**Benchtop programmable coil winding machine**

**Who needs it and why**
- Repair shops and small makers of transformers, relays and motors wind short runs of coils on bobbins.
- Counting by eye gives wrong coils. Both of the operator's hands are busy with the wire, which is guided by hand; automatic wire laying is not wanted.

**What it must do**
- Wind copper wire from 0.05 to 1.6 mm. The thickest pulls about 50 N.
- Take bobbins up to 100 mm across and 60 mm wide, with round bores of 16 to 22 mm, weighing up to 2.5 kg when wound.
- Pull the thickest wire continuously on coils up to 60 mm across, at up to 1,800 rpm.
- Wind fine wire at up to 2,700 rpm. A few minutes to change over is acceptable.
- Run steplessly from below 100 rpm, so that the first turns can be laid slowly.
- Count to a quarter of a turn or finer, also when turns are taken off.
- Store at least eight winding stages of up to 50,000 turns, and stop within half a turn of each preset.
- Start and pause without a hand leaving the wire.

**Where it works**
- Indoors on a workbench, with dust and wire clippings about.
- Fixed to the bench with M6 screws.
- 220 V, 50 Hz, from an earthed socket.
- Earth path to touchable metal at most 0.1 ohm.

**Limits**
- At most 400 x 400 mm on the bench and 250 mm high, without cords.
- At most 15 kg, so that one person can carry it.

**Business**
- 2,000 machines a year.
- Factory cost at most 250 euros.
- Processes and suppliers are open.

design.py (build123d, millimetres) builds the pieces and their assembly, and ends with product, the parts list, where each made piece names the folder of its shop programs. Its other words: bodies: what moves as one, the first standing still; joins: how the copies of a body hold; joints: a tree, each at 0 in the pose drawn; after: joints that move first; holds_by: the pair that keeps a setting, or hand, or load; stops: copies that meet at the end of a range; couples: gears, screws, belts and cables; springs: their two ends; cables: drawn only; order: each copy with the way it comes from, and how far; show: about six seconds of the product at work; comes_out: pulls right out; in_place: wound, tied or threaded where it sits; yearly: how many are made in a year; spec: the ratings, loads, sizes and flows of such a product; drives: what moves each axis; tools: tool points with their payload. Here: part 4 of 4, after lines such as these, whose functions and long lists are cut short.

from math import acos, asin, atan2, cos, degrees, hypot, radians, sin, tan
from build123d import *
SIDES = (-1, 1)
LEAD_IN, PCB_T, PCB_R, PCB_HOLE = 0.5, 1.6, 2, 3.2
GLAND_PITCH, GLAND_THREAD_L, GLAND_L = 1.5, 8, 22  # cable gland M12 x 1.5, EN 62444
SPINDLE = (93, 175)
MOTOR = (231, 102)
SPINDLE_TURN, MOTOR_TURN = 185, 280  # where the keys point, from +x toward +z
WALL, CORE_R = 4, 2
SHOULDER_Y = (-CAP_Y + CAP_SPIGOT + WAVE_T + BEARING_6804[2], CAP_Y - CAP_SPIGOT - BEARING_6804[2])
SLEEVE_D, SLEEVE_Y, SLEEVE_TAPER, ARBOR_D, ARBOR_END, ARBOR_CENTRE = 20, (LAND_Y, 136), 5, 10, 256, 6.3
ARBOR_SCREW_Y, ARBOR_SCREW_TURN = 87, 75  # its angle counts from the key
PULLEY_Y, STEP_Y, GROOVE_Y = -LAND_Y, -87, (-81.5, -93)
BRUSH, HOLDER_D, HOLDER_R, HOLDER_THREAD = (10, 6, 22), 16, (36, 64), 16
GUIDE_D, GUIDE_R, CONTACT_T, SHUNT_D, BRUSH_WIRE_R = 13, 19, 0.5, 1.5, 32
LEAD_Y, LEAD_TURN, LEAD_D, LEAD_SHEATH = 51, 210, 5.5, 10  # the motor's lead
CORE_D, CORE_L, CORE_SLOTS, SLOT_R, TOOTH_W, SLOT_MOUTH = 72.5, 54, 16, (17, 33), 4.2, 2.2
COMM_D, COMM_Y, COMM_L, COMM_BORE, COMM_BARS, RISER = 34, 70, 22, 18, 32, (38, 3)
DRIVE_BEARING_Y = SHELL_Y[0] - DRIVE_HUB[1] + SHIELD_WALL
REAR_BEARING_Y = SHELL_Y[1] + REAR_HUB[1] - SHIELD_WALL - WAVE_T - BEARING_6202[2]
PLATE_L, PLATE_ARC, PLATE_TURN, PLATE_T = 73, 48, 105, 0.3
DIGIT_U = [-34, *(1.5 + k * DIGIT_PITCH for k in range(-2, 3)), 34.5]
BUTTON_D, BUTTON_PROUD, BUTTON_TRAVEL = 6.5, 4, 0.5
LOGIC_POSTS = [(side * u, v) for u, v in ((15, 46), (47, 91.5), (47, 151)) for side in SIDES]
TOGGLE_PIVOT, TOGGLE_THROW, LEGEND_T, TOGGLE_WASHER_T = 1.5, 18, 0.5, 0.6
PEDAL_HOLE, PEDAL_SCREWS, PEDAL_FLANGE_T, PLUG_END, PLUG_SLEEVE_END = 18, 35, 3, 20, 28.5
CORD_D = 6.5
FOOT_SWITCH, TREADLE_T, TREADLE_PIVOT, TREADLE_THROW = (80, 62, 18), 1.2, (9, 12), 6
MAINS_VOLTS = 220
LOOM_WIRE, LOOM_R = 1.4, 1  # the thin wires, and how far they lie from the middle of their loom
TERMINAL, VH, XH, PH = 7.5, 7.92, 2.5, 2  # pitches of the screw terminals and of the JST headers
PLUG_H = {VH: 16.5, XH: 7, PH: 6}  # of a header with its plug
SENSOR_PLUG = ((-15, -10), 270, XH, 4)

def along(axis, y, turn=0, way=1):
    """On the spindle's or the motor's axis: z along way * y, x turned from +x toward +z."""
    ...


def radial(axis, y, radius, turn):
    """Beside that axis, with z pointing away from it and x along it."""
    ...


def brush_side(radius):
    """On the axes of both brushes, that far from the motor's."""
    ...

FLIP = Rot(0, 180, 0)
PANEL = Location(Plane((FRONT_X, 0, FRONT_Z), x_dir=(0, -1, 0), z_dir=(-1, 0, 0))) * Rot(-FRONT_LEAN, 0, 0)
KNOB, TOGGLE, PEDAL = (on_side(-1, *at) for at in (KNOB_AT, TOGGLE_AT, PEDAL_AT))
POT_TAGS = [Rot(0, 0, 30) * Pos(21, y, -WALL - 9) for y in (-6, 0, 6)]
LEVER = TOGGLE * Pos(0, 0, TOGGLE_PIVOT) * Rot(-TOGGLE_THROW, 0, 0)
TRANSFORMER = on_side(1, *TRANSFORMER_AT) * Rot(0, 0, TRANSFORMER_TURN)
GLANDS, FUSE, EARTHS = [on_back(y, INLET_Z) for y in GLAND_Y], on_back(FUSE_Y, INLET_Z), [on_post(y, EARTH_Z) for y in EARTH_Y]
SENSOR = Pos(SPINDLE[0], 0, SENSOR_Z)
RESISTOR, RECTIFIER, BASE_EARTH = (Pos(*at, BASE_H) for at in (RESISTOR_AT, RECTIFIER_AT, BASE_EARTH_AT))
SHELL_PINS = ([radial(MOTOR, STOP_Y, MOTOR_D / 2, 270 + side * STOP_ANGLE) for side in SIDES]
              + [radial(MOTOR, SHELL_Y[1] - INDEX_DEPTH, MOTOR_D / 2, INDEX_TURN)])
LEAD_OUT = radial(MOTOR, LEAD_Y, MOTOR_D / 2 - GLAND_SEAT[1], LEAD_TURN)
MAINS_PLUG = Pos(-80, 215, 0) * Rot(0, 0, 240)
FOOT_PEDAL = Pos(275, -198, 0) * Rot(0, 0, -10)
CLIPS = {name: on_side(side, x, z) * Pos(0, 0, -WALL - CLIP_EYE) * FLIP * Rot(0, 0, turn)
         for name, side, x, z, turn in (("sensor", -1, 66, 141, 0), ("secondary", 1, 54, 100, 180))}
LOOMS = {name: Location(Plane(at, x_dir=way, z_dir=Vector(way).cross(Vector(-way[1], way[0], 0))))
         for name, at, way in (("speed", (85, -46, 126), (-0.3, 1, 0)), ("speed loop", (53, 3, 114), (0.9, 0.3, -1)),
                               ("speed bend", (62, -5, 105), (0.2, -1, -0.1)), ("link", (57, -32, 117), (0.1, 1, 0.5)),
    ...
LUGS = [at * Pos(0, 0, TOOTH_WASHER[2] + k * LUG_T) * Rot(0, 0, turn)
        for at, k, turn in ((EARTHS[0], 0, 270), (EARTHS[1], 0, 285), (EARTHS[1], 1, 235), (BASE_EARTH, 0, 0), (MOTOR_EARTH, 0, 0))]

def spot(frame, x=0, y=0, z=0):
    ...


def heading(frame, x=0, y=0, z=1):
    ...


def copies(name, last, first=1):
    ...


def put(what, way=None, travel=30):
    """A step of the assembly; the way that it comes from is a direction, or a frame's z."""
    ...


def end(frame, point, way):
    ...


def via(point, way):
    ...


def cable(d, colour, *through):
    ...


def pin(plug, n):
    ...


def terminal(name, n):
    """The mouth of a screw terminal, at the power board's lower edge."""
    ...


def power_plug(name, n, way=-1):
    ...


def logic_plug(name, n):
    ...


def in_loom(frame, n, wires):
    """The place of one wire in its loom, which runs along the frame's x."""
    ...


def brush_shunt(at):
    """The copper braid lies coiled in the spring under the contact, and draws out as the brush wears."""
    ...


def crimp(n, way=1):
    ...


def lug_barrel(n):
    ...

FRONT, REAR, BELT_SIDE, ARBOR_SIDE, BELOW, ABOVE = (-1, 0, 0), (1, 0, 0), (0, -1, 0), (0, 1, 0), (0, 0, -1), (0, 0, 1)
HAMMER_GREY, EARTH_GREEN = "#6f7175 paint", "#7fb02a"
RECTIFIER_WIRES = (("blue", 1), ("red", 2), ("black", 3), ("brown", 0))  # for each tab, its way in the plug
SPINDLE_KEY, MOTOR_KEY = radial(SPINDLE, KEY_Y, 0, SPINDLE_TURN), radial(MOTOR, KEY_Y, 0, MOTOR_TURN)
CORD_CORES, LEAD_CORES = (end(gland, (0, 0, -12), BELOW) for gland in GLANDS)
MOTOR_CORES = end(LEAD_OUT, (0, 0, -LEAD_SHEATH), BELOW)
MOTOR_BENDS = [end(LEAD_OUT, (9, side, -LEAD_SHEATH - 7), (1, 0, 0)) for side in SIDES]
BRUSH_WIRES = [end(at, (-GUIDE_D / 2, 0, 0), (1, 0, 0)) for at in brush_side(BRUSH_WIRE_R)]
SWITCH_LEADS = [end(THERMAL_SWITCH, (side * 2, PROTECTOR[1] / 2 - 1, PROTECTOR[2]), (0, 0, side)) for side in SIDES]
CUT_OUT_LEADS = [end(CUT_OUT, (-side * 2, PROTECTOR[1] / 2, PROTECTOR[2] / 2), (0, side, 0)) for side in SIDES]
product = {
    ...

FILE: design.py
    # Supply: 220 V 50 Hz, 4.4 A at full load, by plug and cord through gland, fuse, toggle and the resistor's cut-out to the power board.
    # Earth: from the cord to a post of its own in the housing; from a second post to the motor's brush shield and to the base.
    # Rectifier: two wires bring it the filtered mains from the power board, its minus takes the motor's current, and its plus feeds the regulator.
    # Motor: 0 to 160 V DC, 3.2 A, and 5 A for some seconds, through the power board's two thyristors, relay and shunt, by the three-core lead.
    # Thermal switch: in the lead's red core, on the brush shield; it stops a motor that runs too slowly for its fan to cool it.
    # Brake: the relay's rest contact, or a transistor while it runs, puts the 33 ohm resistor across the armature, by two wires.
    # The thyristors can't fire while either conducts; a resistor that overheats all the same opens the cut-out, and still brakes.
    # Speed: the potentiometer gives the logic board 0 to 5 V, by three wires.
    # Control supply: mains from the power board to the transformer, and its 10.5 V, 0.25 A to the logic board, by two pairs.
    # Link between the boards: 12 V and the switched returns of the relay's coil and the optocoupler, by three wires.
    # Light forks: 5 V, 40 mA and two counting inputs of the logic board, by four wires.
    # Brushes: each wire of the lead is soldered to a guide, and the current goes on by contact and shunt to the carbon.
    # Foot switch: a dry contact on an input of the logic board, 5 V 5 mA, by cord, plug, socket and two wires.
    "cables": [
        cable(CORD_D, "black", end(MAINS_PLUG, (0, 0, 13), FRONT), via((-31, 252, 64), (0.75, 0.7, 0.6)), via((11, 287, 65), (1, 0, -0.15)),
              via((47, 209, 65), (0.25, -1, 0)), via((100, 155, 55), (1, -0.5, -0.15)), via((181, 73, 45), BELT_SIDE),
              end(GLANDS[0], (0, 0, GLAND_L), BELOW), CORD_CORES),
        cable(2, "brown", CORD_CORES, via((96, 22, 43), BELT_SIDE), via((92, -26, 34), BELT_SIDE), end(FUSE, (0, -3, -31), ABOVE)),
        cable(2, "brown", end(FUSE, (0, 3, -31), BELOW), via((72, -20, 52), (-1, 0.2, 0.5)), crimp(4, -1)),
        cable(2, "brown", crimp(5), via((68, -8, 58), (0.3, 0.5, -1)), CUT_OUT_LEADS[0]),
        cable(2, "brown", CUT_OUT_LEADS[1], via((75, 9, 39), (0.3, -0.3, 1)), via((102, 13, 45), (1, 0.3, 0)), terminal("mains", 0)),
        cable(2, "blue", CORD_CORES, via((110, 20, 36), BELT_SIDE), terminal("mains", 1)),
        cable(2, EARTH_GREEN, CORD_CORES, via((98, 51, 46), (0, 0.4, 1)), lug_barrel(0)),
        cable(2, EARTH_GREEN, LEAD_CORES, via((104, 14, 38), (-0.6, 1, 0)), via((100, 30, 48), (0, 0.7, 1)), lug_barrel(1)),
        cable(2, EARTH_GREEN, end(LUGS[3], (8, 0, 7), ABOVE), via((88, 24, 51), ARBOR_SIDE), lug_barrel(2)),
        cable(2, "black", LEAD_CORES, terminal("motor", 0)),
        cable(2, "red", LEAD_CORES, via((112, -3, 41), (-0.2, -1, 0.2)), terminal("motor", 1)),
        # The lead makes a loop of 165 between its glands, which stand 55 apart at the far end of the motor's take-up
        cable(LEAD_D, "black", end(LEAD_OUT, (0, 0, -LEAD_SHEATH), ABOVE), end(LEAD_OUT, (0, 0, GLAND_L), ABOVE),
              via((142, 41, 61), (-0.9, -1, 0.4)), via((147, -5, 92), (0.8, -1, -0.1)), via((165, -15, 80), (1, 0.1, -1)),
              via((172, -1, 54), (-0.6, 0.8, -1)), end(GLANDS[1], (0, 0, GLAND_L), BELOW), LEAD_CORES),
        cable(1.6, "red", MOTOR_CORES, MOTOR_BENDS[0], SWITCH_LEADS[0]),
        cable(1.6, "red", SWITCH_LEADS[1], end(radial(MOTOR, 69, BRUSH_WIRE_R, 205), (0, 0, 0), (0, -1, 0)), BRUSH_WIRES[0]),
        cable(1.6, "black", MOTOR_CORES, end(radial(MOTOR, 58, 36, 260), (0, 0, 0), (0.2, 1, 0)),
              end(radial(MOTOR, 63, 34, 325), (0, 0, 0), (0.2, 1, 0)), BRUSH_WIRES[1]),
        *[brush_shunt(at) for at in brush_side(HOLDER_R[1])],
        cable(1.6, EARTH_GREEN, MOTOR_CORES, MOTOR_BENDS[1], lug_barrel(4)),
        *[cable(2, "white", end(RESISTOR, (0, side * 21, 8), ABOVE), via((100, -19 + 11 * n, 45 + 2 * n), (1, -1 - n, 0)),
                terminal("brake", 1 - n)) for n, side in enumerate(SIDES)],
        *[cable(2, colour, crimp(tab), power_plug("rectifier", n)) for tab, (colour, n) in enumerate(RECTIFIER_WIRES)],
        *[cable(1.5, "red", end(TRANSFORMER, (12, side * 5, -WALL - 27.5), BELOW), via((79, 25 + 3 * side, 91 + 3 * side), (1, -0.5, 0)),
                power_plug("primary", n)) for n, side in enumerate(SIDES)],
        *[cable(LOOM_WIRE, "yellow", end(TRANSFORMER, (16, side * 5, -WALL - 12), (1, 0, 0)), in_loom(CLIPS["secondary"], n, 2),
                via((47, 56, 97 + side), (0.2, -1, -0.4)), in_loom(LOOMS["secondary"], n, 2), in_loom(LOOMS["secondary loop"], n, 2),
                logic_plug("secondary", n)) for n, side in enumerate(SIDES)],
        *[cable(LOOM_WIRE, "orange", end(KNOB * tag, (0, 0, 0), (1, 0, 0)), in_loom(LOOMS["speed"], n, 3),
                in_loom(LOOMS["speed loop"], n, 3), in_loom(LOOMS["speed bend"], n, 3), logic_plug("speed", n))
          for n, tag in enumerate(POT_TAGS)],
        *[cable(LOOM_WIRE, colour, power_plug("link", n, 1), in_loom(LOOMS["link"], n, 3), in_loom(LOOMS["link loop"], n, 3),
                logic_plug("link", n)) for n, colour in enumerate(("white", "yellow", "red"))],
        *[cable(LOOM_WIRE, colour, end(SENSOR, (*pin(SENSOR_PLUG, n), PCB_T + PLUG_H[XH]), ABOVE), in_loom(LOOMS["sensor"], n, 4),
                in_loom(CLIPS["sensor"], n, 4), in_loom(LOOMS["sensor bend"], n, 4), in_loom(LOOMS["sensor top"], n, 4),
                logic_plug("sensor", n)) for n, colour in enumerate(("red", "black", "yellow", "white"))],
        *[cable(LOOM_WIRE, "white", end(PEDAL, (0, side * 3.5, -12), BELOW), in_loom(LOOMS["pedal"], n, 2),
                in_loom(LOOMS["pedal loop"], n, 2), logic_plug("pedal", n)) for n, side in enumerate(SIDES)],
        cable(CORD_D, "black", end(PEDAL, (0, 0, PLUG_END - 5), ABOVE), end(PEDAL, (0, 0, PLUG_SLEEVE_END), ABOVE),
              via((117, -133, 70), (1, -0.9, -0.1)), via((163, -157, 70), (1, -0.37, 0)), via((210, -177, 69), (1, -0.5, -0.15)),
              end(FOOT_PEDAL, (0, 0, FOOT_SWITCH[2] / 2), REAR)),
    ],
    # Set screws, the disc's and the caps' screws, tie rods and the nuts of ties and transformer go in with medium threadlocker.
    # Thyristors, rectifier and brake resistor are bedded in heat-conducting paste.
    # The shell is bored only after its foot is welded on. The finished stator is magnetised by a pulse in a two-pole fixture.
    # The wound armature is varnished, its commutator skimmed and the whole balanced before the bearings go on; the baffle hangs on it
    # until the tie rods pass through it and the drive shield clamps it.
    # The lead is soldered to thermal switch and guides in the open brush shield, and is drawn out through the open gland as the stator goes on;
    # the gland's nut is then tightened from outside.
    "order": [
        {"group": "stator", "steps": [
            put("Motor foot-1"), put("Motor shell-1", ABOVE), *[put(f"Grooved pin-{n}", at, 12) for n, at in enumerate(SHELL_PINS, 1)],
            put(copies("Magnet", 2), BELT_SIDE, 100), put(copies("Magnet spring", 2), BELT_SIDE, 100),
            put("Rating plate-1", radial(MOTOR, 0, 0, PLATE_TURN)), put("Gland-3", LEAD_OUT, 12)]},
        {"group": "armature", "steps": [
            put("Armature shaft-1"), put("Armature core-1", ARBOR_SIDE, 135), put("Collar sleeve-1", BELT_SIDE, 90),
            put("Shaft sleeve-1", ARBOR_SIDE, 80), put(["Commutator-1", *copies("Commutator bar", COMM_BARS)], ARBOR_SIDE, 45),
            {"put": ["Armature winding-1"], "in_place": "wound"}, put(copies("Slot wedge", CORE_SLOTS), BELT_SIDE, 75),
            {"put": ["Lead band-1"], "in_place": "wound"}, put("Fan baffle-1", BELT_SIDE, 70), put("Fan-1", BELT_SIDE, 70),
            put(["Drive bearing inner-1", "Drive bearing outer-1"], BELT_SIDE, 50),
            put(["Rear bearing inner-1", "Rear bearing outer-1"], ARBOR_SIDE)]},
        {"group": "motor", "steps": [
            put("Brush shield-1"), *[put([f"Brush holder-{n}", f"Brush guide-{n}"], way, 60) for n, way in ((1, FRONT), (2, REAR))],
            put(copies("Holder screw", 2), ARBOR_SIDE),
            *[put(piece, BELT_SIDE, 55) for piece in ("Thermal switch-1", "Earth washer-4", "Earth lug-5", "Earth screw-4", "Motor wave washer-1")],
            put("@stator", BELT_SIDE), put("@armature", BELT_SIDE, 170),
            put(copies("Tie rod", 2), BELT_SIDE, 130), put("Drive shield-1", BELT_SIDE, 65),
            put(copies("Tie washer", 2), BELT_SIDE), put(copies("Tie nut", 2), BELT_SIDE),
            *[put(f"{piece}-{n}", way, 60) for n, way in ((1, FRONT), (2, REAR)) for piece in ("Brush", "Brush spring", "Brush contact", "Brush cap")],
            put("Motor key-1", MOTOR_KEY), put("Motor pulley-1", BELT_SIDE), put("Set screw-3", MOTOR_KEY)]},
        {"group": "disc", "steps": [put("Disc hub-1"), put("Counting disc-1", BELT_SIDE), put(copies("Disc screw", 3), BELT_SIDE)]},
        {"group": "sensor", "steps": [
            put("Sensor bracket-1"), put(copies("Standoff", 2), BELOW), put("Sensor board-1", ABOVE),
            put(copies("Light fork", 2), ABOVE), put(copies("Sensor board screw", 2), ABOVE)]},
        {"group": "power", "steps": [
            put("Heat sink-1"),
            *[put(f"{piece}-{n}", BELOW) for n in (1, 2) for piece in ("Thyristor", "Thyristor screw")],
            put("Power board-1", REAR), put(copies("Heat sink screw", 2), REAR)]},
        {"group": "head", "steps": [
            put("Head housing-1"), put("@disc", BELOW, 190), put("Spindle-1", ARBOR_SIDE, 180),
            put(["Spindle bearing inner-2", "Spindle bearing outer-2"], ARBOR_SIDE, 50),
            put("Bearing cap-2", ARBOR_SIDE, 40), put(copies("Cap screw", 6, 4), ARBOR_SIDE),
            put(["Spindle bearing inner-1", "Spindle bearing outer-1"], BELT_SIDE, 50), put("Spindle wave washer-1", BELT_SIDE, 40),
            put("Bearing cap-1", BELT_SIDE, 40), put(copies("Cap screw", 3), BELT_SIDE), put("Set screw-1", SPINDLE_KEY, 50),
            put(copies("Gland", 2), FUSE), put("Fuse holder-1", FUSE, 45),
            {"put": ["Bush nut-2", *copies("Gland nut", 2)], "path": [heading(FUSE, 0, 0, -35), [0, 0, -140]]},
            put("Fuse-1", FUSE), put("Fuse cap-1", FUSE),
            *[put(piece, FRONT, 110) for piece in ("Earth washer-1", "Earth lug-1", "Earth screw-1")],
            put("@power", FRONT, 110), put(copies("Power board screw", 4), FRONT, 110),
            put("@sensor", FRONT, 90), put(copies("Bracket screw", 2), FRONT, 100),
            {"put": ["Transformer-1"], "path": [heading(TRANSFORMER, 0, 0, -2), [-10, 0, 0], [0, -12, 0], [-80, 0, 0]]},
            put(copies("Transformer screw", 2), TRANSFORMER), put(copies("Transformer nut", 2), TRANSFORMER * FLIP, 20),
            {"put": ["Potentiometer-1", "Potentiometer shaft-1"], "path": [heading(KNOB, 0, 0, -30), [-60, 0, 0]]},
            put("Potentiometer nut-1", KNOB), put("Speed knob-1", KNOB), put("Knob cap-1", KNOB),
            {"put": ["Toggle switch-1", "Toggle lever-1"], "path": [heading(TOGGLE, 0, 0, -11), heading(LEVER, 0, 0, -22), [0, 0, -80]]},
            *[{"put": [piece], "path": [heading(TOGGLE, 0, 0, 6), heading(LEVER, 0, 0, 20)]}
              for piece in ("Legend plate-1", "Toggle washer-1", "Bush nut-1")],
            put("Pedal socket-1", PEDAL), put(copies("Socket screw", 2), PEDAL),
            {"put": copies("Receptacle", 6, 5), "path": [heading(TOGGLE, 0, 0, -10), [-60, 0, 0]]},
            *[{"put": [f"Cable clip-{n}"], "path": [heading(at, 0, 0, 20), [-60, 0, 0]]} for n, at in enumerate(CLIPS.values(), 1)]]},
        {"group": "logic", "steps": [
            put("Logic board-1"), put(copies("LED digit", len(DIGIT_U)), PANEL),
            *[put([f"Button switch-{n}", f"Switch plunger-{n}"], PANEL) for n in (1, 2, 3)], put(copies("Button", 3), PANEL)]},
        {"group": "panel", "steps": [
            put("Front panel-1"), put("Count filter-1", PANEL), put("Tenths filter-1", PANEL), put("Overlay-1", PANEL),
            put("@logic", PANEL * FLIP), put(copies("Logic board screw", len(LOGIC_POSTS)), PANEL * FLIP)]},
        put("Base-1"), put("Brake resistor-1", ABOVE), put(copies("Resistor screw", 2), ABOVE), put("Resistor cut-out-1", FRONT),
        *[put(piece, ABOVE) for piece in ("Rectifier-1", "Rectifier washer-1", "Rectifier screw-1")],
        put(copies("Receptacle", 4), ABOVE), *[put(piece, ABOVE) for piece in ("Earth washer-3", "Earth lug-4", "Earth screw-3")],
        put("@head", ABOVE), put(copies("Front flange screw", 2), ABOVE), put(copies("Rear flange washer", 2), ABOVE),
        put(copies("Rear flange screw", 2), ABOVE),
        put("@motor", ABOVE), put(copies("Foot bolt", 4), BELOW, 40),
        put(copies("Foot washer", 4), ABOVE, 15), put(copies("Foot spring washer", 4), ABOVE, 15), put(copies("Foot nut", 4), ABOVE, 15),
        put("Earth washer-2", FRONT, 110), *[{"put": [lug], "path": [[-20, 0, 0], [-90, 0, 20]]} for lug in copies("Earth lug", 3, 2)],
        put("Earth screw-2", FRONT, 110),
        put("@panel", PANEL, 40), put(copies("Panel screw", 4), PANEL),
        put("Spindle key-1", SPINDLE_KEY), put("Spindle pulley-1", BELT_SIDE), put("Set screw-2", SPINDLE_KEY),
        {"put": ["V-belt-1"], "in_place": "wound"},
        put("Arbor-1", ARBOR_SIDE), put("Arbor screw-1", radial(SPINDLE, 0, 0, SPINDLE_TURN + ARBOR_SCREW_TURN)),
        *[put(piece, ARBOR_SIDE, 130) for piece in ("Cone-1", "Cone-2", "Clamp nut-1")],
        put("Pedal plug-1", PEDAL), put("Plug sleeve-1", PEDAL), put(["Foot switch-1", "Treadle-1"], ABOVE), put("Mains plug-1", ABOVE),
    ],
    "show": [
        {"move": {"clamp nut": 2880, "power toggle": 2 * TOGGLE_THROW, "speed knob": -150}, "seconds": 0.9},
        {"move": {"outer cone": 12}, "seconds": 0.3},
        {"move": {"outer cone": 0}, "seconds": 0.3},
        {"move": {"clamp nut": 0}, "seconds": 0.6},
        {"move": {"power toggle": 0}, "seconds": 0.2},
        {"light": True, "seconds": 0.1},
        {"move": {"start button": BUTTON_TRAVEL}, "seconds": 0.2},
        {"move": {"start button": 0, "speed knob": 100, "spindle": 360}, "seconds": 1.2},
        {"move": {"spindle": 2160}, "seconds": 2.5, "steady": True},
        {"move": {"treadle": TREADLE_THROW, "spindle": 2340}, "seconds": 0.4},
    ],
    "spec": {
        "volts": MAINS_VOLTS, "watts": 500,
        "grams": 11000,
        "size": [None, None, 215],
        "mates": [["Arbor-1", "M10"], ["Spindle pulley-1", "keyed hub 12"], ["Motor pulley-1", "keyed hub 16"],
                  ["Spindle-1", "keyed shaft 12", spot(along(SPINDLE, PULLEY_Y)), list(BELT_SIDE)],
                  ["Armature shaft-1", "keyed shaft 16", spot(along(MOTOR, PULLEY_Y)), list(BELT_SIDE)],
                  ["Spindle-1", "shaft seat 6804", spot(along(SPINDLE, SHOULDER_Y[1])), list(ARBOR_SIDE)],
                  ["Armature shaft-1", "shaft seat 6202", spot(along(MOTOR, REAR_BEARING_Y)), list(ARBOR_SIDE)],
                  ["Drive shield-1", "housing seat 6203", spot(along(MOTOR, DRIVE_BEARING_Y)), list(ARBOR_SIDE)]],
        "work": [{"drive": "motor", "by": "motor", "out": "spindle", "newtons": 1700, "rated": 1200}],
        "loads": [{"on": "Arbor-1", "newtons": 60, "way": list(FRONT), "at": spot(along(SPINDLE, (SLEEVE_Y[1] + ARBOR_END) / 2))},
                  {"joint": "spindle", "newton_metres": 3.4}],
    },
}
